Subject: One autonomous blimp for our sports hall

Hello,

We are a university robotics group. We need one helium blimp that flies itself around a sports hall. Students will test their control software on it, and at open days it will carry a camera or a small banner over visitors. This is a single craft, with no series to follow.

It must carry 0.5 kg, and must also fly properly with nothing attached. Our payloads hang from one M4 screw, which stands up to 30 mm above their top plate. We want half an hour of ordinary patrol flying from a charge.

The hall is heated and free of wind. The craft should cruise at 1 m/s, climb and sink at 0.3 m/s, turn on the spot, and hold its own height anywhere up to 5 m above the floor. It should notice a wall ahead and send us a live picture. Our ground computer talks to it by radio, and a pilot must be able to take over by hand. If power or radio fails, it has to come down gently by itself, not drift up into the roof.

Filled, it must pass a door 1.5 m wide and fit a storage bay 3.6 m long.

People will be underneath and will touch it. No blade tip may be exposed at the side. It will also meet goalposts: a 10 N push on any propulsion unit, from any side, must not break anything. When a unit does get damaged, we want to change it in the hall with hand tools, without glue or solder. Batteries must be changed without taking the craft apart.

Please tell us which of these points you can show on paper and which need a flight to prove.

Regards,
The robotics group

## Design

**What the brief comes down to**

Lift sets everything. I count on 1.0 kg per cubic metre of helium, which allows for warm air and impure gas. The other cases are:

- 0.5 kg of payload, or none
- 1 m/s ahead and 0.3 m/s up and down
- a 10 N push on a propulsion unit
- a descent with everything dead

**1. A long hull, because a round one cannot lift the load**

A sphere that just passes the 1.5 m door holds 1.77 m³ and lifts 1.77 kg. The craft alone comes to about 1.75 kg with its wiring. I choose a teardrop 1,306 mm across and about 3.19 m long. It fills 0.58 of its enclosing cylinder: 0.58 × π/4 × 1.306² × 3.19 = 2.48 m³, so it lifts 2.48 kg.

The skin is 0.05 mm polyurethane film in eight welded gores of 78 g, 624 g in all. Film of twice the thickness would add more than the whole payload weighs.

**2. Flown slightly heavy**

Trim lead makes the craft 25 g heavier than its lift, so it sinks when the fans stop. That weight is 0.25 N. Sinking at 0.3 m/s takes about 0.6 × 0.3² × 3.0 m² = 0.16 N, even at a drag coefficient of 1.

The lead comes to about 255 g with the payload and 755 g without. It sits in a drawer with a fore and an aft cell, so the same plates also set the pitch.

**3. Four fixed fans**

- *Rudders lose.* At 1 m/s the air's pressure is 0.6 Pa. Two whole fins of 0.0176 m², turned as rudders 1.7 m behind the gas centre, give about 0.04 N m, and nothing when the craft stands still.
- *Two tilting fans lose.* They need servos and bearings, and they share one thrust between height and heading.
- *Four fixed fans win.* The fore and aft fans lift. The left and right fans drive, and they turn the craft when opposed.

Each fan is planned for 0.35 N. Air at 15.4 m/s through the 1,230 mm² between duct and hub gives 1.2 × 0.00123 × 15.4² = 0.35 N. The motor delivers 2.5 mN m at 26,000 rpm, which is 6.8 W, against 2.7 W in the jet. No gearbox is needed.

Cruising at 1 m/s takes 0.6 × 1.34 m² × 0.2 = 0.16 N of the 0.7 N from the drive fans. The lift fans have 0.7 − 0.25 = 0.45 N left for climbing.

The lift fans blow only downward, because a jet blown up would hit the belly. Descent therefore relies on the 25 g.

**4. Arms long enough to steer, stiff enough to be hit**

With the fans 370 mm from the centre line, the drive pair turns the hull with 2 × 0.35 × 0.37 = 0.26 N m. Fans set against the gondola's sides would give under a quarter of that.

The arms are 7075 tube, 6.35 × 0.5 mm. A 10 N push on the outer edge of a side fan bends the tube at the gondola wall with 10 × 336 = 3,360 N mm. On a section modulus of 12.5 mm³ that is 269 MPa, just over half the yield strength. A 4 mm tube with the same wall would see over 700 MPa and bend.

Each arm passes a wall hole and ends in a printed clamp near the middle of the gondola. A key in the clamp's cap, and one or two in the duct, set the fan's direction. One arm fits all four places.

**5. Ducts as guards**

The 40 mm rotor turns in a 42 mm bore, with its blades wholly inside the 36 mm long duct. Both mouths are flared because the drive fans reverse. Open mouths would still let a finger in from the end, so a printed grille is cemented over each. Its 24 bars leave gaps of at most 5 mm, too fine for a child's finger. It bulges 16 mm, because spinner and motor stand up to 12 mm out of the duct.

The bars cover 24 × 0.8 × 14 = 270 mm² of the 1,230 mm², and the thrust this costs must be measured before release. Climbing takes 0.25 + 0.16 = 0.41 N of the lift fans' 0.7 N, so they can spare 41% at most.

**6. A plywood gondola that peels off**

The gondola is 120 mm wide. Its 3 mm side frames take the tabs of tray, ribs, bulkheads, deck and end walls, and 0.8 mm skins cover the slots. The side frames have no lightening windows: even with the payload the craft carries 255 g of lead, so wood saved would be replaced by lead.

The deck follows the belly lengthwise, and printed wedge rails take up its roundness. Two hook-and-loop strips, 20 × 300 mm each, hold the gondola. It weighs about 17 N loaded, spread over 12,000 mm², or 1.4 kPa. Such strips peel from an edge, though, and people stand below, so a safety line runs over the top of the hull, in through a slot in each side of the gondola and under the deck. It is polyester tape 10 mm wide, buckled snugly so that the gondola can hardly drop. Cement in the slots keeps it on the gondola when the buckle is open; its pull bears on the wood. Before release it has to be tested for the jerk and for slipping along the hull, and it is one more thing to undo at a fan change.

The drive fans pull 737 mm below the hull's axis. The weight hangs about 550 mm under the gas centre, so full thrust lifts the nose by 0.7 × 0.737 / (2.5 × 9.81 × 0.55) = 0.038 rad, or 2.2°.

**7. Power, sensing and leads**

One 11.1 V, 2.2 Ah lithium polymer pack feeds everything. At full thrust the craft draws 3.9 A, so 80% of the charge lasts 27 minutes. Half an hour needs an average below 3.5 A.

- An ultrasonic ranger in the floor, rated to 6.4 m, measures height. A second one on the nose looks ahead, clear of hull and fans.
- An inertial board with compass gives heading, and a camera looks out through the chin.
- A serial radio serves the ground computer, and a separate receiver serves the pilot.
- A second switch cuts the motors while the logic stays on.
- Motor leads run inside the arms. Each voltage and duty has its own plug, so no lead fits a socket that would harm it.
- The nose ranger's lead is taped along the belly.

**Making one craft**

One craft pays for no moulds or dies.

- *Envelope:* bought welded, with caps and doublers. The fill valve in the tail cap is a bought part too.
- *Gondola and fin frames:* laser-cut plywood. Flat parts with tabs locate each other without a jig.
- *Ducts, grilles, clamps, drawer, mounts, rails:* filament-printed ABS, shaped to print with little or no support.
- *Arms:* tube sawn to length, ends turned, keyways milled, then anodised.
- *Motors, rotors, battery, sensors, radios, switches, safety line:* bought.

**Assembly and service**

1. Glue the loops to the envelope, then fill and tether it. Fit nose ranger and fins.
2. Fit clamps, ribs and standoffs to the tray. Build the battery bay round its shelf.
3. Slot bay, tray and deck into one side frame and close with the other. Add end walls and skins.
4. Finish each fan, arm and lead on the bench, cementing the grilles on last. Push it in through its wall, plug first, and screw down its cap.
5. Fit the controller and radio, then chin, floor and sensors.
6. Fit battery, ballast drawer and hatch, then rails and strips. Thread the safety line under the deck and cement it into its slots. Press the gondola onto the hull, buckle the line over the top and trim with lead.

The battery and the lead come out through the magnetic hatch. Tether the craft before removing either, or the payload: without those 500 g it is 475 g light until lead replaces them. To change a fan, tether the hull, undo the safety line, peel the gondola off, unplug the fan, undo two screws, lift the clamp's cap and draw the arm out. The aft fan's clamp lies under the controller, which has to come off first.

**Check against the brief**

| Target | Verdict |
|---|---|
| 0.5 kg, or no payload | Met on estimated masses, with 255 or 755 g of lead; to be weighed |
| M4 screw, 30 mm | Met: the insert stands ahead of the bulkhead, with free air above for a screw of up to 40 mm |
| 30 minutes of patrol | To be tested; 27 minutes at constant full thrust |
| 1 m/s; 0.3 m/s up and down | To be tested; thrust covers the estimated drag, but the grilles' loss is still to be measured |
| Turns on the spot | To be tested; 0.26 N m available, less what the grilles cost |
| Height hold to 5 m | Ranger rated to 6.4 m; the loop is to be tested |
| Wall warning, picture, ground link, pilot | Equipment fitted; to be tested |
| Comes down by itself | To be tested, and missed if the gas warms by more than the trim can cover: the 25 g makes it sink, but each kelvin that the gas is warmer than the air adds 2.98 kg / 293 = 10 g of lift, so 2.5 K cancels it; the trim therefore grows by 10 g for each kelvin of warming measured in the hall; beyond what the lift fans can still climb with behind their grilles, less than (0.45 − 0.16) / 0.1 = 2.9 K, a gas vent that opens on failure and on command is needed instead, and its size, place and release have to be worked out; on radio loss the software must stop the fans, a function still to be written and tried |
| 1.5 m door | Met: 1,306 mm |
| 3.6 m bay | Met: 3,218 mm |
| Blade tips covered at the side | Met; grilles close the duct ends to fingers |
| 10 N on a propulsion unit | Tube met; duct, grilles, keys, clamp and wall hole to be tested |
| Unit changed without glue or solder | Met, with the gondola off the hull and a spare fan ready on its arm, soldered and cemented beforehand; the aft unit also needs the controller unscrewed |
| Battery change | Met, through the hatch; tether the craft first, as it is 145 g light without its 170 g battery |

Weak spots:

- A fore-and-aft push on a side fan's outer edge puts 144 N on lands 2.5 mm wide in 3.8 mm of wood, about 15 MPa. Before release this has to be set against the plywood's bearing strength, and the side frame thickened round the hole if it falls short.
- The fins are small, so the fans must hold the heading. Cruising takes 0.16 N of their thrust, which leaves at most (0.35 + 0.19) × 0.37 = 0.20 N m for steering. Whether that can do so at 1 m/s, against the hull's own tendency to swing broadside, is still to be worked out; if not, the fins must grow.
- The nose ranger's lead must be unplugged before the gondola comes right away.
- The model still lacks the gas vent.

design.py (build123d, millimetres) builds the pieces and their assembly, and ends with product, the parts list, where each made piece names the folder of its shop programs. Its other words: bodies: what moves as one, the first standing still; joins: how the copies of a body hold; joints: a tree, each at 0 in the pose drawn; holds_by: the pair that keeps a setting, or hand, or load; cables: drawn only; order: each copy with the way it comes from, and how far; show: about six seconds of the product at work; comes_out: pulls right out; in_place: wound, tied or threaded where it sits; yearly: how many are made in a year; spec: the ratings, loads, sizes and flows of such a product; drives: what moves each axis; tools: tool points with their payload; balances: it walks, flies, swims or balances. Part 1 of 2:

FILE: design.py
"""Indoor autonomous helium blimp: eight-gore envelope, four fixed fins, plywood gondola, two lift fans and two reversible drive fans."""
import functools
import math

from build123d import *


# Envelope: one unit from a maker of blimp envelopes, cut flat from film, heat-welded, and drawn as the gas fills it.
# The nose points along +x; stations are measured along the skin from the nose.
NOSE_X, AXIS_Z = 1210, 818
HULL_ARCS = [(515, 47), (960, 81), (2440, 98), (5460, 114)]  # radius, and the angle of the skin's normal where the arc ends
TAIL_R = 90  # dome that closes the tail cone
GORES = 8
GORE_T, PATCH_T = 0.05, 0.1  # polyurethane film of 60 g/m2, and the doublers; it stretches 1% when the gas warms by 10 K, so it needs no relief valve
LAP, LAP_ROOT = 15, 2  # each gore is welded over the next, and rises onto it over the root
NOSE_HOLE, NOSE_CAP, TAIL_LAP = 100, 125, 55
PATCH_FROM, PATCH_TO, PATCH_ARC, PATCH_AT = 1355, 1725, 5.5, 4.2  # load patches each side of the belly seam
VALVE_D, VALVE_BORE, VALVE_L, VALVE_FLANGE = 16, 11, 20, 20  # fill valve in the tail cap
LOOP_W, LOOP_T, LOOP_R = 15, 0.5, 3  # handling loops
BELLY_LOOPS = [595, 1345, 2400]  # stations; they tether the hull while the gondola is off
LOOP_PATH = [(18, 50), (6, -50), (10, -50), (6, 50), (18, 0)]  # straight length, and the bend after it

# Fins
FINS = 4
FIN_FROM_TAIL = 63  # root's aft corner, ahead of the tail dome
FIN_OUTLINE = [(0, 0), (216, 0), (208, 60), (-23, 100)]
FIN_T, FIN_BORDER = 1.5, 6
FIN_BAND, FIN_RIB_X, FIN_RIB_W = 25, 100, 10  # the frame under the film
FILM = 0.05
FOOT_FROM, FOOT_L, FOOT_W, FOOT_WALL, FOOT_H = -2, 220, 24, 0.75, 4.5  # under the whole root
FIN_PATCH_L, FIN_PATCH_W = 240, 50  # doubler across the seam under each fin
PAD_T = 2  # hook-and-loop, mated

# Gondola
WIDTH = 120
END_X, HEEL_Z, KEEL_X, CHIN_X, CHIN_Z = 162, 56, -15, 120, 63
FLARE_X, FLARE_Z = -172, 145
SKIN, PANEL, PLY = 0.8, 2, 3  # birch plywood: side skins; walls, floor, tray and ribs; side frames, bulkheads and deck
PLAY = 0.2  # in slots and notches
WINDOW_R = 4
TAB = 20
TRAY_Z = 76  # top face
TRAY_TABS = [-125, -55, 60, 130]
TRAY_WINDOWS = [(-118, -48, -46, 46), (-11, -1, -46, -24), (62, 76, -46, 46), (122, 155, -46, 46)]  # x from, to; y from, to
RIB_PITCH, RIB_H, RIB_TAB = 23, 12, 4  # fore and aft of the side arms' clamps
BULKHEAD_X, BULKHEAD_TAB_Z = [-14.5, 100], 40  # aft faces
BULKHEAD_BAND, RUNNER_H, RUNNER_TAB = 7, 7, 4
SHELF_Z, SHELF_FROM, SHELF_W, SHELF_LIP = 30, -52, 46, 3  # underside, aft end, width, and the lip behind the battery
DECK_FROM, DECK_GAP, DECK_TABS, DECK_WINDOWS = -168, 2.3, [-125, -55, 55, 125], [(-140, -12), (0, 148)]
DECK_OPENING = 77  # the windows' width, which passes the side arms' caps
STRIP_L, STRIP_W, RIM, RIM_R = 300, 20, 0.4, 3  # the sides end level with the saddle rails
LINE_X, LINE_Z, LINE_W, LINE_T, LINE_SLOT = -6, 155, 10, 0.3, 1.5  # safety line, under the deck's middle bar
FINGERS = {"aft": [62, 106], "floor": [28, 107], "chin": [38], "front": [25, 70]}
HATCH_PLAY, FINGER_HOLE, FINGER_AT, MAGNET_AT, DOUBLER_SIZE = 0.3, 25, 24, [18, 135], (40, 90)
LEAD_SLOT, LEAD_SLOT_Y, LEAD_SLOT_Z = (6, 12), 40, 150  # passes the plug of the nose ranger
MAGNET_D, MAGNET_H, BLOCK, BLOCK_H, PEG_W, PEG_T = 6, 2, 10, 4, 6, 3

# Arms and fans
ARM_D, ARM_WALL, ARM_Z, CROSS_X, POD_AT = 6.35, 0.5, 81, 13, 370  # arrow-shaft tube, good for 12 N at the fan; the left arm is the right one's twin
ARM_HOLE, ARM_L, ARM_CHAMFER = 6.6, 319, 0.15
KEYWAY_W, KEYWAY_L, KEYWAY_AT, FORK_L = 3, 7, 6.5, 6  # keyway on top of the inner end, and an upright slot through the outer end
KEY_PLAY, KEY_R = 0.1, 2.5  # the keys reach in to this radius
GROMMET_BORE, GROMMET_L = 3.2, 2.5  # in each arm's inner mouth
CLAMP_AT, CLAMP_L, CLAMP_W, CLAMP_PITCH, SHOULDER = 32, 12, 20, 12, 2
TONGUE_W, TONGUE_TOP, FLANGE_T, NUT_ROOF = 6.2, -2, 5.1, 1.8
CAP_TOP, CAP_SEAT, CAP_BORE, NUT_POCKET = 6.5, 3.5, 5.4, 4.1  # heights over the arm's axis, the counterbore, and the nut's pocket across flats
CAP_GAP = 1  # the clamp's slit, between the cap's feet and the tray
DUCT_BORE, DUCT_WALL, DUCT_L, LIP, LIP_L, RIM_L = 42, 1, 36, 1, 4, 1.2
SOCKET_END, SOCKET_FLOOR, SOCKET_W, SOCKET_TOP, SLIT, PINCH_X, PINCH_Z = 35, 23, 10.5, 9, 1.2, 30, 6
MOTOR_Z, MOTOR_SEAT, VANE_T, VANE_TOP, LEAD_WAY = 3, 1.2, 0.75, 2, 3
VENT_W, VENT_L = 5, 14  # open the motor's can to the air in the duct
MOTOR_D, MOTOR_FLATS, MOTOR_L, MOTOR_BOSS, MOTOR_PITCH, MOTOR_TAG_Y = 12, 10, 30, 5, 9, 4
SHAFT_D, SHAFT_L, KNURL_D, KNURL_L = 1.5, 11, 1.55, 5
ROTOR_D, ROTOR_Z, HUB_D, HUB_L, SPINNER_L, BLADES = 40, 6.5, 14, 9, 13, 5
BLADE_CHORD, BLADE_T, BLADE_ROOT, BLADE_TIP = 9, 0.7, 48, 22
GRILLE_BARS, GRILLE_BAR_W, GRILLE_T, GRILLE_H, GRILLE_END = 24, 0.8, 2, 14, 12  # gaps under 5 mm; the room inside clears spinner, motor and leads
M2_HOLE, M3_HOLE, WASHER_T, NUT_H = 2.4, 3.2, 0.3, 2.2

# Equipment
BOARD_L, BOARD_W, BOARD_T, BOARD_R, BOARD_X, BOARD_HOLES, STANDOFF = 110, 62, 1.2, 3, -75, (100, 52), 15
# Plugs: length, width, socket height, plug above it. Each voltage and duty has its own kind, so that no lead fits a socket that would harm it.
PLUGS = {"Battery": (10.2, 5.2, 10, 4), "Power": (7.9, 8.5, 9.4, 7), "Arming": (11.9, 8.5, 9.4, 7), "Motor": (5.9, 4.5, 6, 2), "Camera": (7.9, 4.5, 6, 2), "Signal": (9.9, 4.5, 6, 2)}  # XT30, JST VH with 2 and 3 pins, and JST PH with 2, 3 and 4 pins
PLUG_GRIP, VH_PITCH = 0.04, 3.96
POWER_PORTS = {"battery": (-48, 14), "main": (-48, 0), "arm": (-48, -13)}
MOTOR_PORTS = {"left": (49, 16.5), "fore": (49, 5.5), "aft": (49, -5.5), "right": (49, -16.5)}
SIGNAL_PORTS = {"front ranger": (-14, 26.5), "camera": (0, 26.5), "radio": (14, 26.5), "inertial": (-14, -26.5), "down ranger": (0, -26.5), "receiver": (14, -26.5)}
RADIO_X, RADIO_SIZE, RADIO_PITCH, RADIO_PORT = 85, (22, 52), 44, 11
INERTIAL_X, INERTIAL_SIZE, INERTIAL_PITCH, INERTIAL_PORT = 110, (18, 36), 28, -4
RECEIVER_AT, RECEIVER_SIZE = (43, -24), (26, 16, 7)
SENSOR_L, SENSOR_W, SENSOR_T, SENSOR_PITCH, SENSOR_D, SENSOR_HOLE, MOUNT_H = 30, 20, 1.6, 24, 16, 16.4, 10
SENSOR_NOSE = 1  # transducer and lens reach so far into their panel
DOWN_RANGER = (4, -46)  # looks past the payload
NOSE_RANGER, NOSE_MOUNT_H, NOSE_MOUNT_T, NOSE_POST = 100, 19, 1.5, (6, 12)  # its station on the left of the nose, ahead of hull and fans
LEAD_TAPES, TAPE_L, TAPE_W, TAPE_T = [160, 400, 650, 900, 1150], 20, 30, 0.1  # stations at which its lead is taped to the skin
SIGNAL_D, PAIR_GAP = 1.6, 4
PACK_SIZE, PACK_TAIL, PACK_PORT = (105, 34, 24), -46, (-142, 34)  # its tail stands over the hatch
STRAP_X, STRAP_W, STRAP_T, STRAP_SLOT = -30, 20, 0.8, 3
BUFFER_H, BUFFER_CHEEK = 20, 15  # foam round the battery's nose
COLLAR_H, COLLAR_WALL = 7, 2.5  # round the battery's socket
SWITCH_AT, SWITCH_Y = 43.5, 12  # main and arming switch in the aft wall
BALLAST_SIZE, BALLAST_WALL, BALLAST_PLAY = (92, 64, 23), 2, 0.3  # a drawer on the centre line
EAR_L, EAR_T, BARB, BARB_L, GRIP_L = 40, 1.6, 0.8, 5, 3  # its two latches
PAYLOAD_X, POST_H, INSERT_D, INSERT_L = 110, 14, 5, 6  # M4, ahead of the front bulkhead: a screw of any length up to 40 ends in air

ROCKER_SWITCH_L = 21  # rim length, in front of the panel
ROCKER_SWITCH_W = 15  # rim width
ROCKER_SWITCH_RIM = 2  # rim thickness
ROCKER_SWITCH_CUT_L = 19.2  # cut-out length
ROCKER_SWITCH_CUT_W = 13  # cut-out width
ROCKER_SWITCH_PANEL_MIN = 0.8  # thinnest panel
ROCKER_SWITCH_PANEL_MAX = 2.5  # thickest panel
ROCKER_SWITCH_DEPTH = 12.5  # body depth behind the panel's front, without the tabs
ROCKER_SWITCH_TILT = 10  # tilt of the rocker to either side
ROCKER_SWITCH_TAB_W = 4.8  # width of the push-on tabs
ROCKER_SWITCH_TAB_L = 7.5  # length of the tabs
ROCKER_SWITCH_TABS = [[0, 0], [7, 0]]  # tabs' places, x and y

INSIDE = WIDTH / 2 - SKIN - PLY  # half the room between the side frames
TRAY_UNDER, BOARD_Z = TRAY_Z - PANEL, TRAY_Z + STANDOFF
RIB_X = [CROSS_X + side * RIB_PITCH / 2 for side in (-1, 1)]
BAY_FROM, BAY_TO = BULKHEAD_X[0] + PLY, BULKHEAD_X[1]  # between the bulkheads
BAY_Y = BALLAST_SIZE[1] / 2 + BALLAST_PLAY  # half the drawer's opening
PACK_NOSE = PACK_TAIL + PACK_SIZE[0]
STRIP_Y = INSIDE - STRIP_W / 2
SKIN_TOP = GORE_T + PATCH_T  # a doubler's face, where it lies over a seam
UP, DOWN = (Align.CENTER, Align.CENTER, Align.MIN), (Align.CENTER, Align.CENTER, Align.MAX)


def sin(degrees):
    return math.sin(math.radians(degrees))


def cos(degrees):
    return math.cos(math.radians(degrees))


def stretches():
    """The meridian from nose to tail: (first station, length, x, r, normal's angle, radius; 0 on the cone)."""
    out, s, x, r, a = [], 0, NOSE_X, 0, 0
    for radius, b in [*HULL_ARCS, (0, HULL_ARCS[-1][1]), (TAIL_R, 180)]:
        length = radius * math.radians(b - a) if radius else (TAIL_R * sin(a) - r) / cos(a)
        out.append((s, length, x, r, a, radius))
        x, r = (x + radius * (cos(b) - cos(a)), r + radius * (sin(b) - sin(a))) if radius else (x - length * sin(a), r + length * cos(a))
        s, a = s + length, b
    return out


MERIDIAN = stretches()
CONE_END, TAIL_END = MERIDIAN[-1][0], sum(MERIDIAN[-1][:2])
CONE_SLOPE = HULL_ARCS[-1][1] - 90
BELLY_R = HULL_ARCS[2][0]  # the arc that the gondola sits on


def station(s, h=0):
    """(x, r) at station s, h outside the skin."""
    first, _, x, r, a, radius = [part for part in MERIDIAN if part[0] <= s][-1]
    if not radius:
        return x - (s - first) * sin(a) + h * cos(a), r + (s - first) * cos(a) + h * sin(a)
    b = a + math.degrees((s - first) / radius)
    return x - radius * cos(a) + (radius + h) * cos(b), max(r - radius * sin(a) + (radius + h) * sin(b), 0)


BELLY_X, HULL_R = station(MERIDIAN[2][0] + BELLY_R * math.radians(90 - MERIDIAN[2][4]))
TAIL_X = station(TAIL_END)[0]


def meridian(start, end, h):
    """The meridian's edges between two stations."""
    edges = []
    for first, length, *_, radius in MERIDIAN:
        a, b = max(first, start), min(first + length, end)
        if b - a > 1e-6:
            points = [station(s, h) for s in (a, (a + b) / 2, b)]
            edges.append(Edge.make_three_point_arc(*points) if radius else Edge.make_line(points[0], points[2]))
    return edges


def layer(start, end, low, high, arc=360):
    """Section of a layer of the skin, laid so that a turn through arc about x is centred on +z."""
    ends = [Edge.make_line(station(s, low), station(s, high)) for s in (start, end)]
    return Face(Wire([*meridian(start, end, low), *meridian(start, end, high), *ends])).rotate(Axis.X, 90 - arc / 2)


def band(start, end, low, high, width, y=0):
    """A layer of the skin of even width, along the meridian on +z."""
    with BuildPart() as strip:
        revolve(layer(start, end, low, high, 60), Axis.X, 60)
        with Locations((0, y, 0)):
            Box(4 * NOSE_X, width, 4 * HULL_R, mode=Mode.INTERSECT)
    return strip.part


@functools.cache
def make_gore():
    lap = band(NOSE_HOLE + 1, CONE_END - 1, 0, GORE_T, LAP + LAP_ROOT, (LAP - LAP_ROOT) / 2)
    with BuildPart() as gore:
        revolve(layer(NOSE_HOLE, CONE_END, -GORE_T, 0, 360 / GORES), Axis.X, 360 / GORES)
        add(lap.rotate(Axis.X, -180 / GORES))
    return gore.part


def make_nose_cap():
    with BuildPart() as cap:
        revolve(layer(0, NOSE_CAP, GORE_T, SKIN_TOP), Axis.X)
    return cap.part


def make_tail_cap():
    """Its rim is gathered and welded onto the gores; drawn without the pleats"""
    with BuildPart() as cap:
        revolve(layer(CONE_END - TAIL_LAP, TAIL_END - VALVE_D / 2 - PLAY, GORE_T, SKIN_TOP), Axis.X)
    return cap.part


def make_load_patch():
    with BuildPart() as patch:
        revolve(layer(PATCH_FROM, PATCH_TO, 0, PATCH_T, PATCH_ARC), Axis.X, PATCH_ARC)
    return patch.part


def make_fin_patch():
    return band(CONE_END - TAIL_LAP - FIN_PATCH_L, CONE_END - TAIL_LAP, GORE_T, SKIN_TOP, FIN_PATCH_W)


def make_fill_valve():
    """Along z, which points out of the hull; the non-return lips are inside, and a pinch on the stem opens them to let gas out."""
    with BuildPart() as valve:
        with Locations((0, 0, -TAIL_R)):
            Sphere(TAIL_R + GORE_T)
            Sphere(TAIL_R + GORE_T - 1, mode=Mode.SUBTRACT)
        Cylinder(VALVE_FLANGE, VALVE_L, mode=Mode.INTERSECT)
        with Locations((0, 0, 0.5)):
            Cylinder(VALVE_D / 2, VALVE_L, align=DOWN)
            Cylinder(VALVE_BORE / 2, VALVE_L, align=DOWN, mode=Mode.SUBTRACT)
    return valve.part


def make_valve_plug():
    with BuildPart() as plug:
        with Locations((0, 0, 0.5)):
            Cylinder(VALVE_BORE / 2, 10, align=DOWN)
            chamfer(plug.edges().group_by(Axis.Z)[0], 1)
            Cylinder(VALVE_D / 2 + 1, 1.5, align=UP)
        with BuildSketch(Plane.XY.offset(1)):
            with Locations((VALVE_D / 2 + 2, 0)):
                SlotOverall(14, 7)  # pull tab
        extrude(amount=1)
    return plug.part


def loop_side(offset):
    """One face of the nose loop, seen from the side; offset is measured from the face that is glued."""
    edges, point, heading = [], Vector(0, 0), 0
    for length, bend in LOOP_PATH:
        left = Vector(-sin(heading), cos(heading))
        end = point + Vector(cos(heading), sin(heading)) * length
        edges.append(Edge.make_line(point + left * offset, end + left * offset))
        if bend:
            centre = end + left * (LOOP_R + LOOP_T if bend > 0 else -LOOP_R)
            edges.append(Edge.make_three_point_arc(*[centre + (end + left * offset - centre).rotate(Axis.Z, bend * f) for f in (0, 0.5, 1)]))
            point, heading = centre + (end - centre).rotate(Axis.Z, bend), heading + bend
    return edges


LOOP_SPAN = (loop_side(0)[-1] @ 1).X


def make_nose_loop():
    under, over = loop_side(0), loop_side(LOOP_T)
    with BuildPart() as loop:
        with BuildSketch(Plane.XZ):
            with BuildLine():
                add(under + over)
                Line(under[0] @ 0, over[0] @ 0)
                Line(under[-1] @ 1, over[-1] @ 1)
            make_face()
        extrude(amount=LOOP_W / 2, both=True)
    return loop.part


def fin_outline(inset=0):
    with BuildSketch() as outline:
        Polygon(*FIN_OUTLINE, align=None)
        if inset:
            offset(amount=-inset, kind=Kind.INTERSECTION)
    return outline.sketch


def make_fin_frame():
    with BuildPart() as frame:
        with BuildSketch() as windows:
            add(fin_outline(FIN_BAND))
            with Locations((FIN_RIB_X, 0)):
                Rectangle(FIN_RIB_W, 400, mode=Mode.SUBTRACT)
            fillet(windows.vertices(), 3)
        with BuildSketch() as outline:
            add(fin_outline())
            fillet(outline.vertices(), 1.5)
            add(windows.sketch, mode=Mode.SUBTRACT)
        extrude(outline.sketch, FIN_T)
    return frame.part


def make_fin_film():
    with BuildPart() as film:
        extrude(fin_outline(FIN_BORDER), FILM)
    return film.part


def make_fin_foot():
    with BuildPart() as foot:
        with BuildSketch():
            RectangleRounded(FOOT_L, FOOT_W, 6)
        extrude(amount=FOOT_WALL)
        Box(FOOT_L - 4, FIN_T + PLAY + 2 * FOOT_WALL, FOOT_H, align=UP)
        with Locations((0, 0, FOOT_WALL)):
            Box(FOOT_L, FIN_T + PLAY, FOOT_H, align=UP, mode=Mode.SUBTRACT)  # slot for the fin's root
    return foot.part


FIN_ROOT = station(CONE_END - FIN_FROM_TAIL, SKIN_TOP)
FIN_PLANE = Pos(FIN_ROOT[0], 0, FIN_ROOT[1]) * Rot(0, -CONE_SLOPE, 0)  # x forward along the skin, z out of it


def make_fin_pad():
    """The soft skin lies flat on the pad; here the pad follows the skin"""
    with BuildPart() as pad:
        with Locations(FIN_PLANE * Pos(FOOT_FROM + FOOT_L / 2, 0, PAD_T)):
            Box(FOOT_L - 12, FOOT_W - 2, 2 * PAD_T, align=DOWN)
        revolve(layer(MERIDIAN[-2][0], CONE_END, -10, SKIN_TOP, 40), Axis.X, 40, mode=Mode.SUBTRACT)
    return pad.part


def belly(x, depth):
    """(x, z) on the gondola's saddle, depth below the belly seam."""
    return x, AXIS_Z - HULL_R + BELLY_R - math.sqrt((BELLY_R + depth) ** 2 - (x - BELLY_X) ** 2)


def belly_point(x, depth):
    """The same, with depth taken square to the skin from the seam's point at x."""
    centre = Vector(BELLY_X, AXIS_Z - HULL_R + BELLY_R)
    return centre + (Vector(belly(x, 0)) - centre).normalized() * (BELLY_R + depth)


def saddle(start, end, top, bottom):
    """Side view of a band that follows the belly, with radial ends."""
    arcs = [Edge.make_three_point_arc(*[belly_point(x, depth) for x in (start, (start + end) / 2, end)]) for depth in (top, bottom)]
    face = Face(Wire([*arcs, *[Edge.make_line(arcs[0] @ t, arcs[1] @ t) for t in (0, 1)]]))
    return face if face.normal_at().Z > 0 else -face


# The gondola's outline runs down the aft wall, along the keel and up the front wall.
CORNERS = [(-END_X, belly(PANEL - END_X, DECK_GAP + PLY)[1]), (-END_X, HEEL_Z), (KEEL_X, 0), (CHIN_X, 0), (END_X, CHIN_Z), (END_X, belly(END_X - PANEL, DECK_GAP + PLY)[1])]
FACETS = ["aft", "hatch", "floor", "chin", "front"]
FACET_L = {name: math.dist(a, b) for name, a, b in zip(FACETS, CORNERS, CORNERS[1:])}
FACET_ANGLE = {name: math.degrees(math.atan2(b[1] - a[1], b[0] - a[0])) for name, a, b in zip(FACETS, CORNERS, CORNERS[1:])}
FACET = {name: Pos(x, 0, z) * Rot(0, -FACET_ANGLE[name], 0) for name, (x, z) in zip(FACETS, CORNERS)}  # x along the outline, z inward


def on_facet(name, along, inward):
    """A place in the side view, on one of the facets."""
    return Pos(*CORNERS[FACETS.index(name)]) * Rot(0, 0, FACET_ANGLE[name]) * Pos(along, inward)


def side_outline():
    top = [belly(x, -RIM) for x in (END_X, 0, FLARE_X)]
    with BuildSketch() as outline:
        with BuildLine():
            Polyline(top[2], (-END_X, FLARE_Z), *CORNERS[1:-1], top[0])
            ThreePointArc(*top)
        make_face()
        fillet(outline.vertices().sort_by(Axis.Y)[-2:], RIM_R)  # the corners next to the envelope
        with Locations((LINE_X, LINE_Z - LINE_SLOT / 2)):
            Rectangle(LINE_W + 1, LINE_SLOT, mode=Mode.SUBTRACT)  # passes the safety line
    return outline.sketch


def arm_hole():
    """Bears the arm on four lands; the corners between them pass the motor's plug."""
    with BuildSketch() as hole:
        Circle(ARM_HOLE / 2)
        Rectangle(PLUGS["Motor"][0] + PLAY, PLUGS["Motor"][1] + PLAY)
    return hole.sketch


@functools.cache
def make_side_frame():
    """Takes the tabs of everything that lies across the gondola; the skin covers their slots."""
    hole = arm_hole()
    with BuildPart() as frame:
        with BuildSketch():
            add(side_outline())
            with Locations((CROSS_X, ARM_Z)):
                add(hole, mode=Mode.SUBTRACT)
            with Locations(*[(x, TRAY_Z - PANEL / 2) for x in TRAY_TABS]):
                Rectangle(TAB + PLAY, PANEL + PLAY, mode=Mode.SUBTRACT)
            with Locations(*[(x + PLY / 2, BULKHEAD_TAB_Z) for x in BULKHEAD_X]):
                Rectangle(PLY + PLAY, TAB + PLAY, mode=Mode.SUBTRACT)
            with Locations(*[(x, TRAY_UNDER - RIB_TAB / 2) for x in RIB_X]):
                Rectangle(PANEL + PLAY, RIB_TAB + PLAY, mode=Mode.SUBTRACT)
            for x in DECK_TABS:
                add(saddle(x - (TAB + PLAY) / 2, x + (TAB + PLAY) / 2, DECK_GAP - PLAY / 2, DECK_GAP + PLY + PLAY / 2), mode=Mode.SUBTRACT)
            with Locations(*[on_facet(name, along, 0) for name, places in FINGERS.items() for along in places]):
                Rectangle(TAB + PLAY, 2 * PANEL, mode=Mode.SUBTRACT)
            with Locations(*[on_facet("hatch", along, PANEL + MAGNET_H + BLOCK_H - PEG_T / 2) for along in MAGNET_AT]):
                Rectangle(PEG_W + PLAY, PEG_T + PLAY, mode=Mode.SUBTRACT)
        extrude(amount=PLY)
    return frame.part


def make_side_skin():
    hole = arm_hole()
    with BuildPart() as skin:
        with BuildSketch():
            add(side_outline())
            with Locations((CROSS_X, ARM_Z)):
                add(hole, mode=Mode.SUBTRACT)
        extrude(amount=SKIN)
    return skin.part


def panel_blank(name, play=0):
    """A facet's panel with its fingers; its ends stop short, so that neighbours meet at their inner edges."""
    angles, k = list(FACET_ANGLE.values()), FACETS.index(name)
    start, end = [PANEL * math.tan(math.radians(angles[j] - angles[j - 1]) / 2) + play if 0 < j < len(FACETS) else 0 for j in (k, k + 1)]
    with BuildSketch() as blank:
        with Locations((start, 0)):
            Rectangle(FACET_L[name] - start - end, 2 * (INSIDE - play), align=(Align.MIN, Align.CENTER))
        for along in FINGERS.get(name, []):
            with Locations((along, 0)):
                Rectangle(TAB, 2 * (INSIDE + PLY))
    return blank.sketch


def make_aft_wall():
    hole = arm_hole()
    with BuildPart() as wall:
        with BuildSketch():
            add(panel_blank("aft"))
            with Locations((CORNERS[0][1] - ARM_Z, 0)):
                add(hole, mode=Mode.SUBTRACT)
            with Locations((SWITCH_AT, SWITCH_Y), (SWITCH_AT, -SWITCH_Y)):
                Rectangle(ROCKER_SWITCH_CUT_L, ROCKER_SWITCH_CUT_W, mode=Mode.SUBTRACT)  # for 21 x 15 rocker switches
        extrude(amount=PANEL)
    return wall.part


def make_hatch():
    with BuildPart() as hatch:
        with BuildSketch():
            add(panel_blank("hatch", HATCH_PLAY))
            with Locations((FINGER_AT, 0)):
                Circle(FINGER_HOLE / 2, mode=Mode.SUBTRACT)
        extrude(amount=PANEL)
    return hatch.part


def make_hatch_doubler():
    """Carries the finger's pull across to the aft magnets."""
    with BuildPart() as doubler:
        with BuildSketch():
            RectangleRounded(*DOUBLER_SIZE, WINDOW_R)
            Circle(FINGER_HOLE / 2, mode=Mode.SUBTRACT)
        extrude(amount=PLY)
    return doubler.part


def make_floor():
    with BuildPart() as floor:
        with BuildSketch():
            add(panel_blank("floor"))
            with Locations((DOWN_RANGER[0] - KEEL_X, DOWN_RANGER[1])):
                Circle(SENSOR_HOLE / 2, mode=Mode.SUBTRACT)
            with Locations((PAYLOAD_X - KEEL_X, 0)):
                Circle(4.5 / 2, mode=Mode.SUBTRACT)  # for the payload's M4 screw
        extrude(amount=PANEL)
    return floor.part


def make_chin():
    with BuildPart() as chin:
        with BuildSketch():
            add(panel_blank("chin"))
            with Locations((FACET_L["chin"] / 2, 0)):
                Circle(SENSOR_HOLE / 2, mode=Mode.SUBTRACT)  # the camera's window
        extrude(amount=PANEL)
    return chin.part


def make_front_wall():
    hole = arm_hole()
    with BuildPart() as wall:
        with BuildSketch():
            add(panel_blank("front"))
            with Locations((ARM_Z - CHIN_Z, 0)):
                add(hole, mode=Mode.SUBTRACT)
            with Locations((LEAD_SLOT_Z - CHIN_Z, LEAD_SLOT_Y)):
                RectangleRounded(*LEAD_SLOT, 1, mode=Mode.SUBTRACT)
        extrude(amount=PANEL)
    return wall.part


# Each arm's frame: x outward along the tube, from the middle of the cross.
ARMS = {"fore": Pos(0, 0, ARM_Z), "aft": Pos(0, 0, ARM_Z) * Rot(0, 0, 180), "left": Pos(CROSS_X, 0, ARM_Z) * Rot(0, 0, 90), "right": Pos(CROSS_X, 0, ARM_Z) * Rot(0, 0, -90)}
CLAMPS = {name: arm * Pos(CLAMP_AT, 0, 0) for name, arm in ARMS.items()}
CLAMP_SCREWS = [clamp * Rot(0, 0, turn) * Pos(0, CLAMP_PITCH / 2, 0) for clamp in CLAMPS.values() for turn in (0, 180)]
# Each fan's frame: z toward the intake. The boom fans lift, the side fans drive.
FANS = {name: ARMS[name] * Pos(POD_AT, 0, 0) * Rot(roll, 0, 0) for name, roll in (("fore", 0), ("aft", 0), ("left", 90), ("right", -90))}
STANDOFFS = [(BOARD_X + i * BOARD_HOLES[0] / 2, j * BOARD_HOLES[1] / 2) for i in (-1, 1) for j in (-1, 1)] + [(x, j * pitch / 2) for x, pitch in ((RADIO_X, RADIO_PITCH), (INERTIAL_X, INERTIAL_PITCH)) for j in (-1, 1)]


def make_tray():
    with BuildPart() as tray:
        with BuildSketch():
            Rectangle(2 * (END_X - PANEL), 2 * INSIDE)
            with Locations(*[(x, 0) for x in TRAY_TABS]):
                Rectangle(TAB, 2 * (INSIDE + PLY))
            for x0, x1, y0, y1 in TRAY_WINDOWS:
                with Locations(((x0 + x1) / 2, (y0 + y1) / 2)):
                    RectangleRounded(x1 - x0, y1 - y0, WINDOW_R, mode=Mode.SUBTRACT)
            with Locations(*[Pos(0, 0, -ARM_Z) * clamp for clamp in CLAMPS.values()]):
                Rectangle(CLAMP_L + PLAY, TONGUE_W + PLAY, mode=Mode.SUBTRACT)  # locates a clamp by its tongue
            with Locations(*[(screw.position.X, screw.position.Y) for screw in CLAMP_SCREWS]):
                Circle(M2_HOLE / 2, mode=Mode.SUBTRACT)
            with Locations(*STANDOFFS):
                Circle(M3_HOLE / 2, mode=Mode.SUBTRACT)
            with Locations(PACK_PORT):
                Rectangle(PLUGS["Battery"][1] + PLAY, PLUGS["Battery"][0] + PLAY, mode=Mode.SUBTRACT)  # XT30 socket
        extrude(amount=PANEL)
    return tray.part


def make_rib():
    with BuildPart() as rib:
        with BuildSketch():
            Rectangle(2 * INSIDE, RIB_H, align=(Align.CENTER, Align.MAX))
            Rectangle(2 * (INSIDE + PLY), RIB_TAB, align=(Align.CENTER, Align.MAX))
        extrude(amount=PANEL)
    return rib.part


def bulkhead_blank():
    with BuildSketch() as blank:
        with Locations((0, (PANEL + TRAY_UNDER) / 2)):
            Rectangle(2 * INSIDE, TRAY_UNDER - PANEL)
        with Locations((0, BULKHEAD_TAB_Z)):
            Rectangle(2 * (INSIDE + PLY), TAB)
        with Locations((0, PANEL)), GridLocations(2 * BAY_Y + PLY, 0, 2, 1):
            Rectangle(PLY + PLAY, 2 * RUNNER_TAB + PLAY, mode=Mode.SUBTRACT)  # notches for the runners
    return blank.sketch


def make_bulkhead():
    """The aft one: the ballast drawer passes below its bar, the battery above."""
    sill, top, blank = SHELF_Z + PLY, TRAY_UNDER - BULKHEAD_BAND, bulkhead_blank()
    with BuildPart() as bulkhead:
        with BuildSketch():
            add(blank)
            with Locations((0, (sill + top) / 2)):
                RectangleRounded(2 * (INSIDE - BULKHEAD_BAND), top - sill, WINDOW_R, mode=Mode.SUBTRACT)
            with Locations((0, sill)):
                Rectangle(SHELF_W + PLAY, 2 * PLY, mode=Mode.SUBTRACT)  # notch for the shelf
            with Locations((0, PANEL)):
                Rectangle(2 * BAY_Y, 2 * (BALLAST_SIZE[2] + 2 * BALLAST_PLAY), mode=Mode.SUBTRACT)
        extrude(amount=PLY)
    return bulkhead.part


def make_front_bulkhead():
    """Shut in the middle, where it stops the drawer and the battery's buffer and carries the payload post."""
    low, top, blank = PANEL + RUNNER_H + BULKHEAD_BAND, TRAY_UNDER - BULKHEAD_BAND, bulkhead_blank()
    inner, outer = SHELF_W / 2, INSIDE - BULKHEAD_BAND
    with BuildPart() as bulkhead:
        with BuildSketch():
            add(blank)
            with Locations((0, (low + top) / 2)), GridLocations(inner + outer, 0, 2, 1):
                RectangleRounded(outer - inner, top - low, WINDOW_R, mode=Mode.SUBTRACT)
            with Locations((0, SHELF_Z + PLY / 2)):
                Rectangle(TAB + PLAY, PLY + PLAY, mode=Mode.SUBTRACT)
            with Locations((0, PANEL + POST_H - PEG_T / 2)):
                Rectangle(PEG_W + PLAY, PEG_T + PLAY, mode=Mode.SUBTRACT)
        extrude(amount=PLY)
    return bulkhead.part


def make_runner():
    """Guides the ballast drawer, and stiffens the floor under it."""
    with BuildPart() as runner:
        with BuildSketch():
            Rectangle(BAY_TO - BAY_FROM, RUNNER_H, align=(Align.CENTER, Align.MIN))
            Rectangle(BAY_TO - BAY_FROM + 2 * PLY, RUNNER_TAB, align=(Align.CENTER, Align.MIN))
        extrude(amount=PLY)
    return runner.part


def make_battery_shelf():
    with BuildPart() as shelf:
        with BuildSketch() as outline:
            with Locations(((SHELF_FROM + BAY_TO) / 2, 0)):
                Rectangle(BAY_TO - SHELF_FROM, SHELF_W)
            fillet(outline.vertices().group_by(Axis.X)[0], WINDOW_R)
            with Locations((BAY_TO, 0)):
                Rectangle(2 * PLY, TAB)
            with Locations((STRAP_X, 0)), GridLocations(0, PACK_SIZE[1] + STRAP_SLOT, 1, 2):
                Rectangle(STRAP_W + 1, STRAP_SLOT, mode=Mode.SUBTRACT)  # the strap stays threaded through these
            with Locations((PACK_TAIL - PLY / 2, 0)):
                Rectangle(PLY + PLAY, TAB + PLAY, mode=Mode.SUBTRACT)
        extrude(amount=PLY)
    return shelf.part


def make_shelf_lip():
    """The battery drops in ahead of it, and the strap holds it down there."""
    with BuildPart() as lip:
        with BuildSketch():
            Rectangle(PACK_SIZE[1], SHELF_LIP, align=(Align.CENTER, Align.MIN))
            Rectangle(TAB, PLY, align=(Align.CENTER, Align.MAX))
        extrude(amount=PLY)
    return lip.part


def make_battery_buffer():
    """Padded stop between the battery's nose and the front bulkhead; its flared cheeks centre the nose."""
    half, flare = PACK_SIZE[1] / 2 + PLAY, 2
    with BuildPart() as buffer:
        with BuildSketch():
            with Locations((-BUFFER_CHEEK, 0)):
                Rectangle(BAY_TO - PACK_NOSE + BUFFER_CHEEK, SHELF_W, align=(Align.MIN, Align.CENTER))
            side = [(0, half), (-BUFFER_CHEEK / 2, half), (-BUFFER_CHEEK, half + flare)]
            Polygon(*side, *[(x, -y) for x, y in reversed(side)], align=None, mode=Mode.SUBTRACT)
        extrude(amount=BUFFER_H)
    return buffer.part


@functools.cache
def make_deck():
    with BuildPart() as deck:
        extrude(Plane.XZ * saddle(DECK_FROM, END_X, DECK_GAP, DECK_GAP + PLY), INSIDE, both=True)
        for x in DECK_TABS:
            extrude(Plane.XZ * saddle(x - TAB / 2, x + TAB / 2, DECK_GAP, DECK_GAP + PLY), INSIDE + PLY, both=True)
        for start, end in DECK_WINDOWS:
            extrude(Plane.XZ * saddle(start, end, 0, 2 * (DECK_GAP + PLY)), DECK_OPENING / 2, both=True, mode=Mode.SUBTRACT)
        fillet([edge for edge in deck.edges() if abs(edge.length - PLY) < 0.01 and abs(abs(edge.center().Y) - DECK_OPENING / 2) < 0.01], WINDOW_R)
    return deck.part


def belly_station(x):
    return MERIDIAN[2][0] + BELLY_R * (math.radians(90 - MERIDIAN[2][4]) + math.asin((BELLY_X - x) / BELLY_R))


def make_saddle_strip():
    """Mated hook-and-loop of even thickness, lying on a load patch."""
    arc = math.degrees(STRIP_W / HULL_R)
    with BuildPart() as strip:
        revolve(layer(belly_station(STRIP_L / 2), belly_station(-STRIP_L / 2), PATCH_T, PATCH_T + PAD_T, arc), Axis.X, arc)
    return strip.part


def make_saddle_rail():
    """Wedge between the flat deck and the round belly, under half a strip; its thick edge is toward +y."""
    radius = BELLY_R + DECK_GAP
    arc, spine = math.degrees(STRIP_L / 2 / radius), Axis((0, 0, radius), (0, 1, 0))
    with BuildSketch(Plane.YZ) as section:
        Rectangle(STRIP_W, 2 * DECK_GAP, align=(Align.CENTER, Align.MIN))
        with Locations((-STRIP_Y, HULL_R + DECK_GAP)):
            Circle(HULL_R + PATCH_T + PAD_T, mode=Mode.SUBTRACT)
    with BuildPart() as rail:
        revolve(section.sketch.rotate(spine, -arc / 2), spine, arc)
    return rail.part


def make_safety_line():
    """Tape round hull and deck, drawn closed and without its buckle; y is the height over the hull's axis."""
    half = WIDTH / 2
    with BuildPart() as line:
        with BuildSketch():
            for out, mode in ((LINE_T, Mode.ADD), (0, Mode.SUBTRACT)):
                r, drop = AXIS_Z - belly(LINE_X + LINE_W / 2, SKIN_TOP)[1] + out, AXIS_Z - LINE_Z + out
                a = math.degrees(math.atan2(half, drop) + math.acos(r / math.hypot(half, drop)))  # where it meets the hull, from the belly seam
                with BuildLine():
                    Polyline((-r * sin(a), -r * cos(a)), (-half, -drop), (half, -drop), (r * sin(a), -r * cos(a)))
                    ThreePointArc((r * sin(a), -r * cos(a)), (0, r), (-r * sin(a), -r * cos(a)))
                make_face(mode=mode)
        extrude(amount=LINE_W)
    return line.part


def make_magnet_block():
    with BuildPart() as block:
        Box(BLOCK, BLOCK, BLOCK_H, align=UP)
        with Locations((0, (BLOCK + PLY) / 2, BLOCK_H)):
            Box(PEG_W, PLY, PEG_T, align=DOWN)
        Cylinder((MAGNET_D + PLAY) / 2, MAGNET_H, align=UP, mode=Mode.SUBTRACT)
        chamfer(block.edges().filter_by(GeomType.CIRCLE).group_by(Axis.Z)[0], 0.3)
    return block.part


def make_arm():
    with BuildPart() as arm:
        with BuildSketch(Plane.YZ):
            Circle(ARM_D / 2)
            Circle(ARM_D / 2 - ARM_WALL, mode=Mode.SUBTRACT)
        extrude(amount=ARM_L)
        chamfer(arm.edges().filter_by(GeomType.CIRCLE), ARM_CHAMFER)
        with BuildSketch():
            with Locations((KEYWAY_AT, 0)):
                SlotOverall(KEYWAY_L, KEYWAY_W)
        extrude(amount=ARM_D, mode=Mode.SUBTRACT)
        with BuildSketch():
            with Locations((ARM_L, 0)):
                SlotOverall(2 * FORK_L, KEYWAY_W)
        extrude(amount=ARM_D, both=True, mode=Mode.SUBTRACT)
    return arm.part


def make_lead_grommet():
    with BuildPart() as grommet:
        Cylinder(ARM_D / 2 - ARM_WALL + 0.04, GROMMET_L, align=UP)
        Cylinder(GROMMET_BORE / 2, 2 * GROMMET_L, mode=Mode.SUBTRACT)
    return grommet.part


def clamp_plan():
    with BuildSketch() as plan:
        RectangleRounded(CLAMP_L, CLAMP_W, 2)
        with GridLocations(0, CLAMP_PITCH, 1, 2):
            Circle(M2_HOLE / 2, mode=Mode.SUBTRACT)
    return plan.sketch


def make_arm_clamp():
    """Its flange lies under the tray and keeps the nuts; its tongue rises through the tray to seat the arm, which runs along x and stops on the shoulder."""
    under, plan = TRAY_UNDER - ARM_Z, clamp_plan()
    with BuildPart() as clamp:
        extrude(Pos(0, 0, under - FLANGE_T) * plan, FLANGE_T)
        with Locations((0, 0, under)):
            Box(CLAMP_L, TONGUE_W, TONGUE_TOP - under, align=UP)
        chamfer(clamp.edges().group_by(Axis.Z)[-1], 0.3)
        with Locations(Pos(CLAMP_L / 2, 0, 0) * Rot(0, 90, 0)):
            Cylinder(ARM_D / 2, CLAMP_L - SHOULDER, align=DOWN, mode=Mode.SUBTRACT)
            Cone(ARM_D / 2, ARM_D / 2 + 0.5, 0.5, align=DOWN, mode=Mode.SUBTRACT)  # lead-in
        with BuildSketch(Plane.XY.offset(under - NUT_ROOF)):  # the nuts slide in from the ends
            with GridLocations(0, CLAMP_PITCH, 1, 2):
                RegularPolygon(NUT_POCKET / 2, 6, major_radius=False, rotation=90)
            with GridLocations(0, CLAMP_PITCH + CLAMP_W, 1, 2):
                Rectangle(NUT_POCKET, CLAMP_W)
        extrude(amount=-NUT_H - PLAY, mode=Mode.SUBTRACT)
    return clamp.part


def make_clamp_cap():
    """Its feet straddle the tongue and stay clear of the tray, so the screws (evenly, 0.03 N m over the nuts' drag) squeeze the arm; its key clocks the arm and keeps it in."""
    foot, plan, gap = TRAY_Z + CAP_GAP - ARM_Z, clamp_plan(), ARM_D + KEY_PLAY
    with BuildPart() as cap:
        extrude(Pos(0, 0, foot) * plan, CAP_TOP - foot)
        with BuildSketch(Plane.YZ):
            Circle(ARM_D / 2)
            Polygon((-ARM_D / 2, 0), (-gap / 2, foot + 0.4), (-gap / 2 - 0.4, foot), (gap / 2 + 0.4, foot), (gap / 2, foot + 0.4), (ARM_D / 2, 0), align=None)
        extrude(amount=CLAMP_L / 2, both=True, mode=Mode.SUBTRACT)
        with BuildSketch(Plane.XY.offset(KEY_R)):
            with Locations((SHOULDER + KEYWAY_AT - CLAMP_L / 2, 0)):
                SlotOverall(KEYWAY_L - 2 * PLAY, KEYWAY_W - KEY_PLAY)
        extrude(amount=CAP_SEAT - KEY_R)
        with Locations((0, 0, CAP_SEAT)), GridLocations(0, CLAMP_PITCH, 1, 2):
            Cylinder(CAP_BORE / 2, CAP_TOP, align=UP, mode=Mode.SUBTRACT)
    return cap.part


@functools.cache
def make_duct(*keys):
    """The fan's axis is z; the arm's socket points along -x. keys: the angles from +z at which a key enters the arm's slot."""
    bore, half, pod = DUCT_BORE / 2, DUCT_L / 2, MOTOR_D / 2 + 0.15
    with BuildPart() as duct:
        with BuildSketch(Plane.XZ):  # barrel, flared at both mouths because the drive fans reverse
            with BuildLine():
                for r, tip in ((bore, half), (bore + DUCT_WALL, half - RIM_L)):
                    Line((r, LIP_L - tip), (r, tip - LIP_L))
                    for end in (1, -1):
                        TangentArc((r, end * (tip - LIP_L)), (r + LIP, end * tip), tangent=(0, end))
                for end in (1, -1):
                    Polyline((bore + LIP, end * half), (bore + DUCT_WALL + LIP, end * half), (bore + DUCT_WALL + LIP, end * (half - RIM_L)))
            make_face()
        revolve(axis=Axis.Z)
        with BuildSketch(Plane.XY.offset(-half)):  # three stator vanes and the hollow strut
            with PolarLocations(0, 3, start_angle=-90, angular_range=270):
                Rectangle(bore + LIP + 0.2, VANE_T, align=(Align.MIN, Align.CENTER))
            Rectangle(bore + LIP + 0.2, LEAD_WAY + 2 * VANE_T, align=(Align.MAX, Align.CENTER))
        extrude(amount=LIP_L / 4)
        with BuildSketch(Plane.XY.offset(LIP_L / 4 - half)):
            with PolarLocations(0, 3, start_angle=-90, angular_range=270):
                Rectangle(bore + 0.8, VANE_T, align=(Align.MIN, Align.CENTER))
            Rectangle(bore + 0.7, LEAD_WAY + 2 * VANE_T, align=(Align.MAX, Align.CENTER))
        extrude(amount=half - LIP_L / 4 + MOTOR_Z)
        with Locations((0, 0, -half)):
            Cylinder(pod + DUCT_WALL, half + MOTOR_Z + MOTOR_SEAT, align=UP)  # motor pod
        with BuildSketch(Plane.YZ.offset(-SOCKET_END)) as socket:
            with Locations((0, (SOCKET_TOP - SOCKET_W / 2) / 2)):
                Rectangle(SOCKET_W, SOCKET_TOP + SOCKET_W / 2)
            fillet(socket.vertices().group_by(Axis.Y)[-1], 0.8)
            fillet(socket.vertices().group_by(Axis.Y)[0], 3)
        extrude(amount=SOCKET_END - bore - 0.2)
        with Locations((0, 0, -half)):
            Cylinder(pod, half + MOTOR_Z, align=UP, mode=Mode.SUBTRACT)
            Cone(pod + 0.3, pod, 0.3, align=UP, mode=Mode.SUBTRACT)
        with Locations((0, 0, (MOTOR_Z - half) / 2)), PolarLocations(pod, 4, start_angle=45):
            Box(3 * DUCT_WALL, VENT_W, VENT_L, mode=Mode.SUBTRACT)
        with Locations((-pod - DUCT_WALL, 0, -half)):
            Box(bore - pod - DUCT_WALL - 0.2, LEAD_WAY, half + VANE_TOP, align=(Align.MAX, Align.CENTER, Align.MIN), mode=Mode.SUBTRACT)  # the leads climb here
        with Locations((0, 0, MOTOR_Z)):
            Cylinder((MOTOR_BOSS + PLAY) / 2, MOTOR_SEAT, align=UP, mode=Mode.SUBTRACT)
            with GridLocations(0, MOTOR_PITCH, 1, 2):
                Cylinder(1.8 / 2, MOTOR_SEAT, align=UP, mode=Mode.SUBTRACT)
        with Locations(Pos(-SOCKET_END, 0, 0) * Rot(0, 90, 0)):
            Cylinder(ARM_D / 2 + 0.05, SOCKET_END - SOCKET_FLOOR, align=UP, mode=Mode.SUBTRACT)
            Cone(ARM_D / 2 + 0.55, ARM_D / 2 + 0.05, 0.5, align=UP, mode=Mode.SUBTRACT)
            Box(2 * VANE_TOP, LEAD_WAY, SOCKET_END - bore + 1, align=UP, mode=Mode.SUBTRACT)
        with Locations((-SOCKET_END, 0, 0)):
            Box(SOCKET_END - SOCKET_FLOOR, SLIT, SOCKET_TOP, align=(Align.MIN, Align.CENTER, Align.MIN), mode=Mode.SUBTRACT)
        with Locations((-PINCH_X, 0, PINCH_Z)):
            Cylinder(M2_HOLE / 2, SOCKET_W, rotation=(90, 0, 0), mode=Mode.SUBTRACT)
        for angle in keys:
            with BuildSketch(Plane(Rot(angle, 0, 0) * Pos(-SOCKET_FLOOR, 0, KEY_R))):
                SlotOverall(2 * (FORK_L - PLAY), KEYWAY_W - KEY_PLAY)  # its round nose is the lead-in
                split(bisect_by=Plane.YZ, keep=Keep.BOTTOM)
            extrude(amount=1)
    return duct.part


def make_lift_duct():
    return make_duct(180)


def make_drive_duct():
    return make_duct(90, -90)


def make_motor():
    """N60 can: flats, a 5 mm boss and two M1.6 threads 9 apart in its face at z = 0."""
    with BuildPart() as motor:
        Cylinder(MOTOR_D / 2, MOTOR_L, align=DOWN)
        Box(MOTOR_FLATS, MOTOR_D, MOTOR_L, align=DOWN, mode=Mode.INTERSECT)
        Cylinder(MOTOR_BOSS / 2, 1, align=UP)  # front bush
        Cylinder(SHAFT_D / 2 + 0.02, MOTOR_L * 2 - 2, mode=Mode.SUBTRACT)
        with GridLocations(0, MOTOR_PITCH, 1, 2):
            Cylinder(1.6 / 2, 2.5, align=DOWN, mode=Mode.SUBTRACT)
        with Locations((0, 0, -MOTOR_L)):
            Cylinder(MOTOR_BOSS / 2, 1, align=DOWN)  # rear bush
            with GridLocations(0, 2 * MOTOR_TAG_Y, 1, 2):
                Box(1.5, 0.4, 3, align=DOWN)  # solder tags
    return motor.part


def make_motor_shaft():
    with BuildPart() as shaft:
        with Locations((0, 0, SHAFT_L)):
            Cylinder(SHAFT_D / 2, SHAFT_L + MOTOR_L - 1.1, align=DOWN)
        chamfer(shaft.edges().group_by(Axis.Z)[-1], 0.2)
        with Locations((0, 0, SHAFT_L - 1)):
            Cylinder(KNURL_D / 2, KNURL_L, align=DOWN)  # straight knurl, drawn over its crests
    return shaft.part


@functools.cache
def make_rotor():
    """Flat-section twisted blades, which push alike both ways."""
    with BuildPart() as blade:
        for r, angle in ((HUB_D / 2 - 1.5, BLADE_ROOT), (math.sqrt(ROTOR_D ** 2 - (BLADE_CHORD * cos(BLADE_TIP)) ** 2) / 2, BLADE_TIP)):
            with BuildSketch(Plane.YZ.offset(r)):
                with Locations((0, HUB_L / 2)):
                    Ellipse(BLADE_CHORD / 2, BLADE_T / 2, rotation=angle)
        loft(ruled=True)
    with BuildPart() as rotor:
        with BuildSketch(Plane.XZ):
            with BuildLine():
                Polyline((0, HUB_L + SPINNER_L), (0, 0), (HUB_D / 2, 0), (HUB_D / 2, HUB_L))
                EllipticalCenterArc((0, HUB_L), HUB_D / 2, SPINNER_L)
            make_face()
        revolve(axis=Axis.Z)
        with PolarLocations(0, BLADES):
            add(blade.part)
        Cylinder(SHAFT_D / 2 - 0.015, MOTOR_Z + SHAFT_L - ROTOR_Z, align=UP, mode=Mode.SUBTRACT)  # 0.03 tight on the shaft, 0.08 on its knurl
    return rotor.part


def make_grille():
    """Cemented over a duct's mouth, which is at z = 0; its closed middle lies in the hub's shadow."""
    rim, middle = DUCT_BORE / 2 + DUCT_WALL + LIP, HUB_D / 2
    with BuildPart() as bar:
        with BuildSketch(Plane.XZ):
            Polygon((rim - 1.5, RIM_L / 2), (rim + 0.8, RIM_L / 2), (GRILLE_END + 1, GRILLE_H + GRILLE_T), (middle - 1, GRILLE_H + GRILLE_T), (middle - 1, GRILLE_H), (GRILLE_END, GRILLE_H), align=None)
        extrude(amount=GRILLE_BAR_W / 2, both=True)
    with BuildPart() as grille:
        with Locations((0, 0, -RIM_L)):
            Cylinder(rim + PLAY / 2 + 1, 2 * RIM_L, align=UP)
        Cylinder(rim + PLAY / 2, RIM_L, align=DOWN, mode=Mode.SUBTRACT)  # fits over the duct's rim
        Cylinder(rim - DUCT_WALL, 4 * RIM_L, mode=Mode.SUBTRACT)
        with PolarLocations(0, GRILLE_BARS):
            add(bar.part)
        with Locations((0, 0, GRILLE_H)):
            Cylinder(middle, GRILLE_T, align=UP)
    return grille.part


def make_controller_board():
    with BuildPart() as board:
        with BuildSketch():
            RectangleRounded(BOARD_L, BOARD_W, BOARD_R)
            with GridLocations(*BOARD_HOLES, 2, 2):
                Circle(M3_HOLE / 2, mode=Mode.SUBTRACT)
        extrude(amount=BOARD_T)
    return board.part


def make_socket(size):
    """Catalogue outline, without pins and latch"""
    length, width, height, _ = size
    with BuildPart() as socket:
        Box(length, width, height, align=UP)
        with Locations((0, 0, 1.5)):
            Box(length - 1.4, width - 1.4, height, align=UP, mode=Mode.SUBTRACT)
        with Locations((0, width / 2, height / 2)):
            Box(1.4, 2, height, align=UP, mode=Mode.SUBTRACT)  # keyway
    return socket.part


def make_plug(size):
    length, width, height, proud = size
    with BuildPart() as plug:
        with Locations((0, 0, height)):
            Box(length - 1.4 + PLUG_GRIP, width - 1.4, height - 1.5, align=DOWN)
            chamfer(plug.edges().group_by(Axis.Z)[0], 0.3)
            Box(length, width, proud, align=UP)
        with Locations((0, width / 2 - 0.5, height)):
            Box(1.2, 1, height / 2 - 0.5, align=DOWN)  # key
    return plug.part


def module_board(size, pitch):
    with BuildSketch() as board:
        RectangleRounded(*size, 2)
        with GridLocations(0, pitch, 1, 2):
            Circle(M3_HOLE / 2, mode=Mode.SUBTRACT)
    return board.sketch


def make_radio():
    socket = make_socket(PLUGS["Signal"])
    with BuildPart() as radio:
        extrude(module_board(RADIO_SIZE, RADIO_PITCH), BOARD_T)
        with Locations((0, -4, BOARD_T)):
            Box(17, 18, 3, align=UP)  # screening can
        with Locations((7, -16, BOARD_T)):
            Cylinder(0.7, 28, align=UP)  # whip aerial
        with Locations((0, RADIO_PORT, BOARD_T)):
            add(socket)
    return radio.part


def make_inertial_board():
    socket = make_socket(PLUGS["Signal"])
    with BuildPart() as board:
        extrude(module_board(INERTIAL_SIZE, INERTIAL_PITCH), BOARD_T)
        with Locations((-4, 5, BOARD_T), (4, 5, BOARD_T)):
            Box(4, 4, 1, align=UP)  # gyro and compass
        with Locations((0, INERTIAL_PORT, BOARD_T)):
            add(socket)
    return board.part


def make_receiver():
    socket = make_socket(PLUGS["Signal"])
    with BuildPart() as receiver:
        Box(*RECEIVER_SIZE, align=UP)
        fillet(receiver.edges().filter_by(Axis.Z), 2)
        with Locations((0, 0, RECEIVER_SIZE[2])):
            add(socket)
    return receiver.part


def make_pad(size):
    with BuildPart() as pad:
        Box(size[0] - 4, size[1] - 4, PAD_T, align=UP)
    return pad.part


def sensor_plate():
    with BuildSketch() as plate:
        RectangleRounded(SENSOR_L, SENSOR_W, 2)
    return plate.sketch


def make_sensor_pad():
    with BuildPart() as pad:
        extrude(sensor_plate(), PAD_T)
        Cylinder(SENSOR_HOLE / 2, PAD_T, align=UP, mode=Mode.SUBTRACT)
    return pad.part


def make_sensor_mount():
    """Peels off its panel with its sensor, and comes out through the hatch or the deck."""
    with BuildPart() as mount:
        extrude(sensor_plate(), 1)
        with GridLocations(SENSOR_PITCH, 0, 2, 1):
            Cylinder(5.5 / 2, MOUNT_H - PAD_T, align=UP)
        with Locations((0, 0, MOUNT_H - PAD_T)), GridLocations(SENSOR_PITCH, 0, 2, 1):
            CounterSinkHole(1.7 / 2, 1.3, 6.5, 90)  # for 2.2 tapping screws
        Cylinder(SENSOR_HOLE / 2, 1, align=UP, mode=Mode.SUBTRACT)
    return mount.part


NOSE_SLOPE = math.degrees(NOSE_RANGER / HULL_ARCS[0][0])
NOSE_SEAT = Pos(0, 0, NOSE_MOUNT_H) * Rot(0, -NOSE_SLOPE, 0)  # on the nose mount: z points straight ahead

def make_nose_mount():
    """Two leaning posts hold the ranger square to the hull's axis, with room for its plug behind it."""
    with BuildPart() as mount:
        with Locations(NOSE_SEAT), GridLocations(SENSOR_PITCH, 0, 2, 1):
            Box(*NOSE_POST, 2 * NOSE_MOUNT_H, align=DOWN)
        split(bisect_by=Plane.XY)
        with BuildSketch(Plane.XY):
            with Locations((NOSE_MOUNT_H * sin(NOSE_SLOPE), 0)):
                RectangleRounded(SENSOR_L + 4, SENSOR_W, 4)
        extrude(amount=NOSE_MOUNT_T)
        with Locations(NOSE_SEAT), GridLocations(SENSOR_PITCH, 0, 2, 1):
            CounterSinkHole(1.7 / 2, 1.3, 6.5, 90)  # for 2.2 tapping screws
    return mount.part


def make_lead_tape():
    """Bridges the nose ranger's two pairs, which run along x."""
    half = PAIR_GAP / 2 + SIGNAL_D
    with BuildPart() as tape:
        with BuildSketch(Plane.YZ):
            Rectangle(TAPE_W, TAPE_T, align=(Align.CENTER, Align.MIN))
            Rectangle(2 * (half + TAPE_T), SIGNAL_D + PLAY + TAPE_T, align=(Align.CENTER, Align.MIN))
            Rectangle(2 * half, SIGNAL_D + PLAY, align=(Align.CENTER, Align.MIN), mode=Mode.SUBTRACT)
        extrude(amount=TAPE_L / 2, both=True)
    return tape.part


def sensor_back(kind):
    """The board of a ranger or the camera, on its mount's bosses."""
    socket = make_socket(PLUGS[kind])
    with BuildPart() as back:
        extrude(Pos(0, 0, MOUNT_H) * sensor_plate(), SENSOR_T)
        with Locations((0, 0, MOUNT_H)), GridLocations(SENSOR_PITCH, 0, 2, 1):
            Cylinder(M2_HOLE / 2, SENSOR_T, align=UP, mode=Mode.SUBTRACT)
        with Locations((0, 0, MOUNT_H + SENSOR_T)):
            add(socket)
    return back.part


def make_ranger():
    back = sensor_back("Signal")
    with BuildPart() as ranger:
        add(back)
        with Locations((0, 0, -SENSOR_NOSE)):
            Cylinder(SENSOR_D / 2, MOUNT_H + SENSOR_NOSE, align=UP)  # transducer
            Cylinder(SENSOR_D / 2 - 1.2, 1, align=UP, mode=Mode.SUBTRACT)
    return ranger.part


def make_camera():
    back = sensor_back("Camera")
    with BuildPart() as camera:
        add(back)
        with Locations((0, 0, MOUNT_H)):
            Box(SENSOR_D, SENSOR_D, 5, align=DOWN)  # lens holder
            Cylinder(SENSOR_D / 2 - 0.5, MOUNT_H + SENSOR_NOSE, align=DOWN)
        with Locations((0, 0, -SENSOR_NOSE)):
            Cone(6, 2.5, 2, align=UP, mode=Mode.SUBTRACT)
    return camera.part


def make_battery():
    with BuildPart() as battery:
        Box(*PACK_SIZE, align=UP)
        fillet(battery.edges().filter_by(Axis.X), 2)
    return battery.part


def make_battery_strap():
    """Drawn tight round the battery's tail and through the slots of its shelf."""
    with BuildPart() as strap:
        with BuildSketch(Plane.YZ) as bundle:
            Rectangle(PACK_SIZE[1], PACK_SIZE[2] + PLY, align=(Align.CENTER, Align.MIN))
            fillet(bundle.vertices().group_by(Axis.Y)[-1], 2)
            inside = bundle.sketch_local
            offset(amount=STRAP_T)
            add(inside, mode=Mode.SUBTRACT)
        extrude(amount=STRAP_W / 2, both=True)
    return strap.part


def make_socket_collar():
    """Takes the pull of the battery's plug into the tray."""
    length, width = PLUGS["Battery"][0] + PLAY, PLUGS["Battery"][1] + PLAY
    with BuildPart() as collar:
        with BuildSketch():
            RectangleRounded(width + 2 * COLLAR_WALL, length + 2 * COLLAR_WALL, 2)
            Rectangle(width, length, mode=Mode.SUBTRACT)
        extrude(amount=COLLAR_H)
        chamfer(collar.faces().sort_by(Axis.Z)[-1].inner_wires()[0].edges(), 0.4)
    return collar.part


def make_ballast_box():
    """Drawer for 1150 g of lead plates, 42 x 58, in a fore and an aft cell that set the pitch; its nose is at x = 0.
    A pinch on both ears frees their barbs from the aft bulkhead, and it slides out under the battery."""
    length, width, height = BALLAST_SIZE
    side, catch, tip = width / 2, BAY_FROM + PLAY - BAY_TO, -length - EAR_L
    rise = BALLAST_PLAY + BARB
    with BuildPart() as barb:  # it passes over the runner
        with BuildSketch(Plane.XY.offset(RUNNER_H)):
            Polygon((catch, side), (catch + BARB_L, side), (catch, side + rise), align=None)
        extrude(amount=height - RUNNER_H)
        with BuildSketch(Plane.YZ.offset(catch)):
            Polygon((side, RUNNER_H), (side + rise, RUNNER_H), (side + rise, RUNNER_H + 2 * rise), align=None)
        extrude(amount=BARB_L, mode=Mode.SUBTRACT)
    with BuildPart() as box:
        with BuildSketch() as plan:
            Rectangle(length, width, align=(Align.MAX, Align.CENTER))
            chamfer(plan.vertices().group_by(Axis.X)[-1], 1)  # lead-in
        extrude(amount=height)
        with BuildSketch(Plane.XY.offset(BALLAST_WALL)):
            with Locations((-length / 2, 0)), GridLocations((length - BALLAST_WALL) / 2, 0, 2, 1):
                RectangleRounded((length - 3 * BALLAST_WALL) / 2, width - 2 * BALLAST_WALL, 2)
        extrude(amount=height, mode=Mode.SUBTRACT)
        with BuildSketch():  # ears, each with a ridge for the finger
            with Locations((-length, side)):
                Rectangle(EAR_L, EAR_T, align=(Align.MAX, Align.MAX))
            with Locations((tip, side)):
                Rectangle(GRIP_L, EAR_T, align=(Align.MIN, Align.MIN))
            mirror(about=Plane.XZ)
        extrude(amount=height)
        add(barb.part)
        add(barb.part.mirror(Plane.XZ))
        with BuildSketch(Plane.XZ):  # the ears rise clear of the hatch
            Polygon((catch - PLY, 0), (tip, catch - PLY - tip), (tip, 0), align=None)
        extrude(amount=width, both=True, mode=Mode.SUBTRACT)
    return box.part
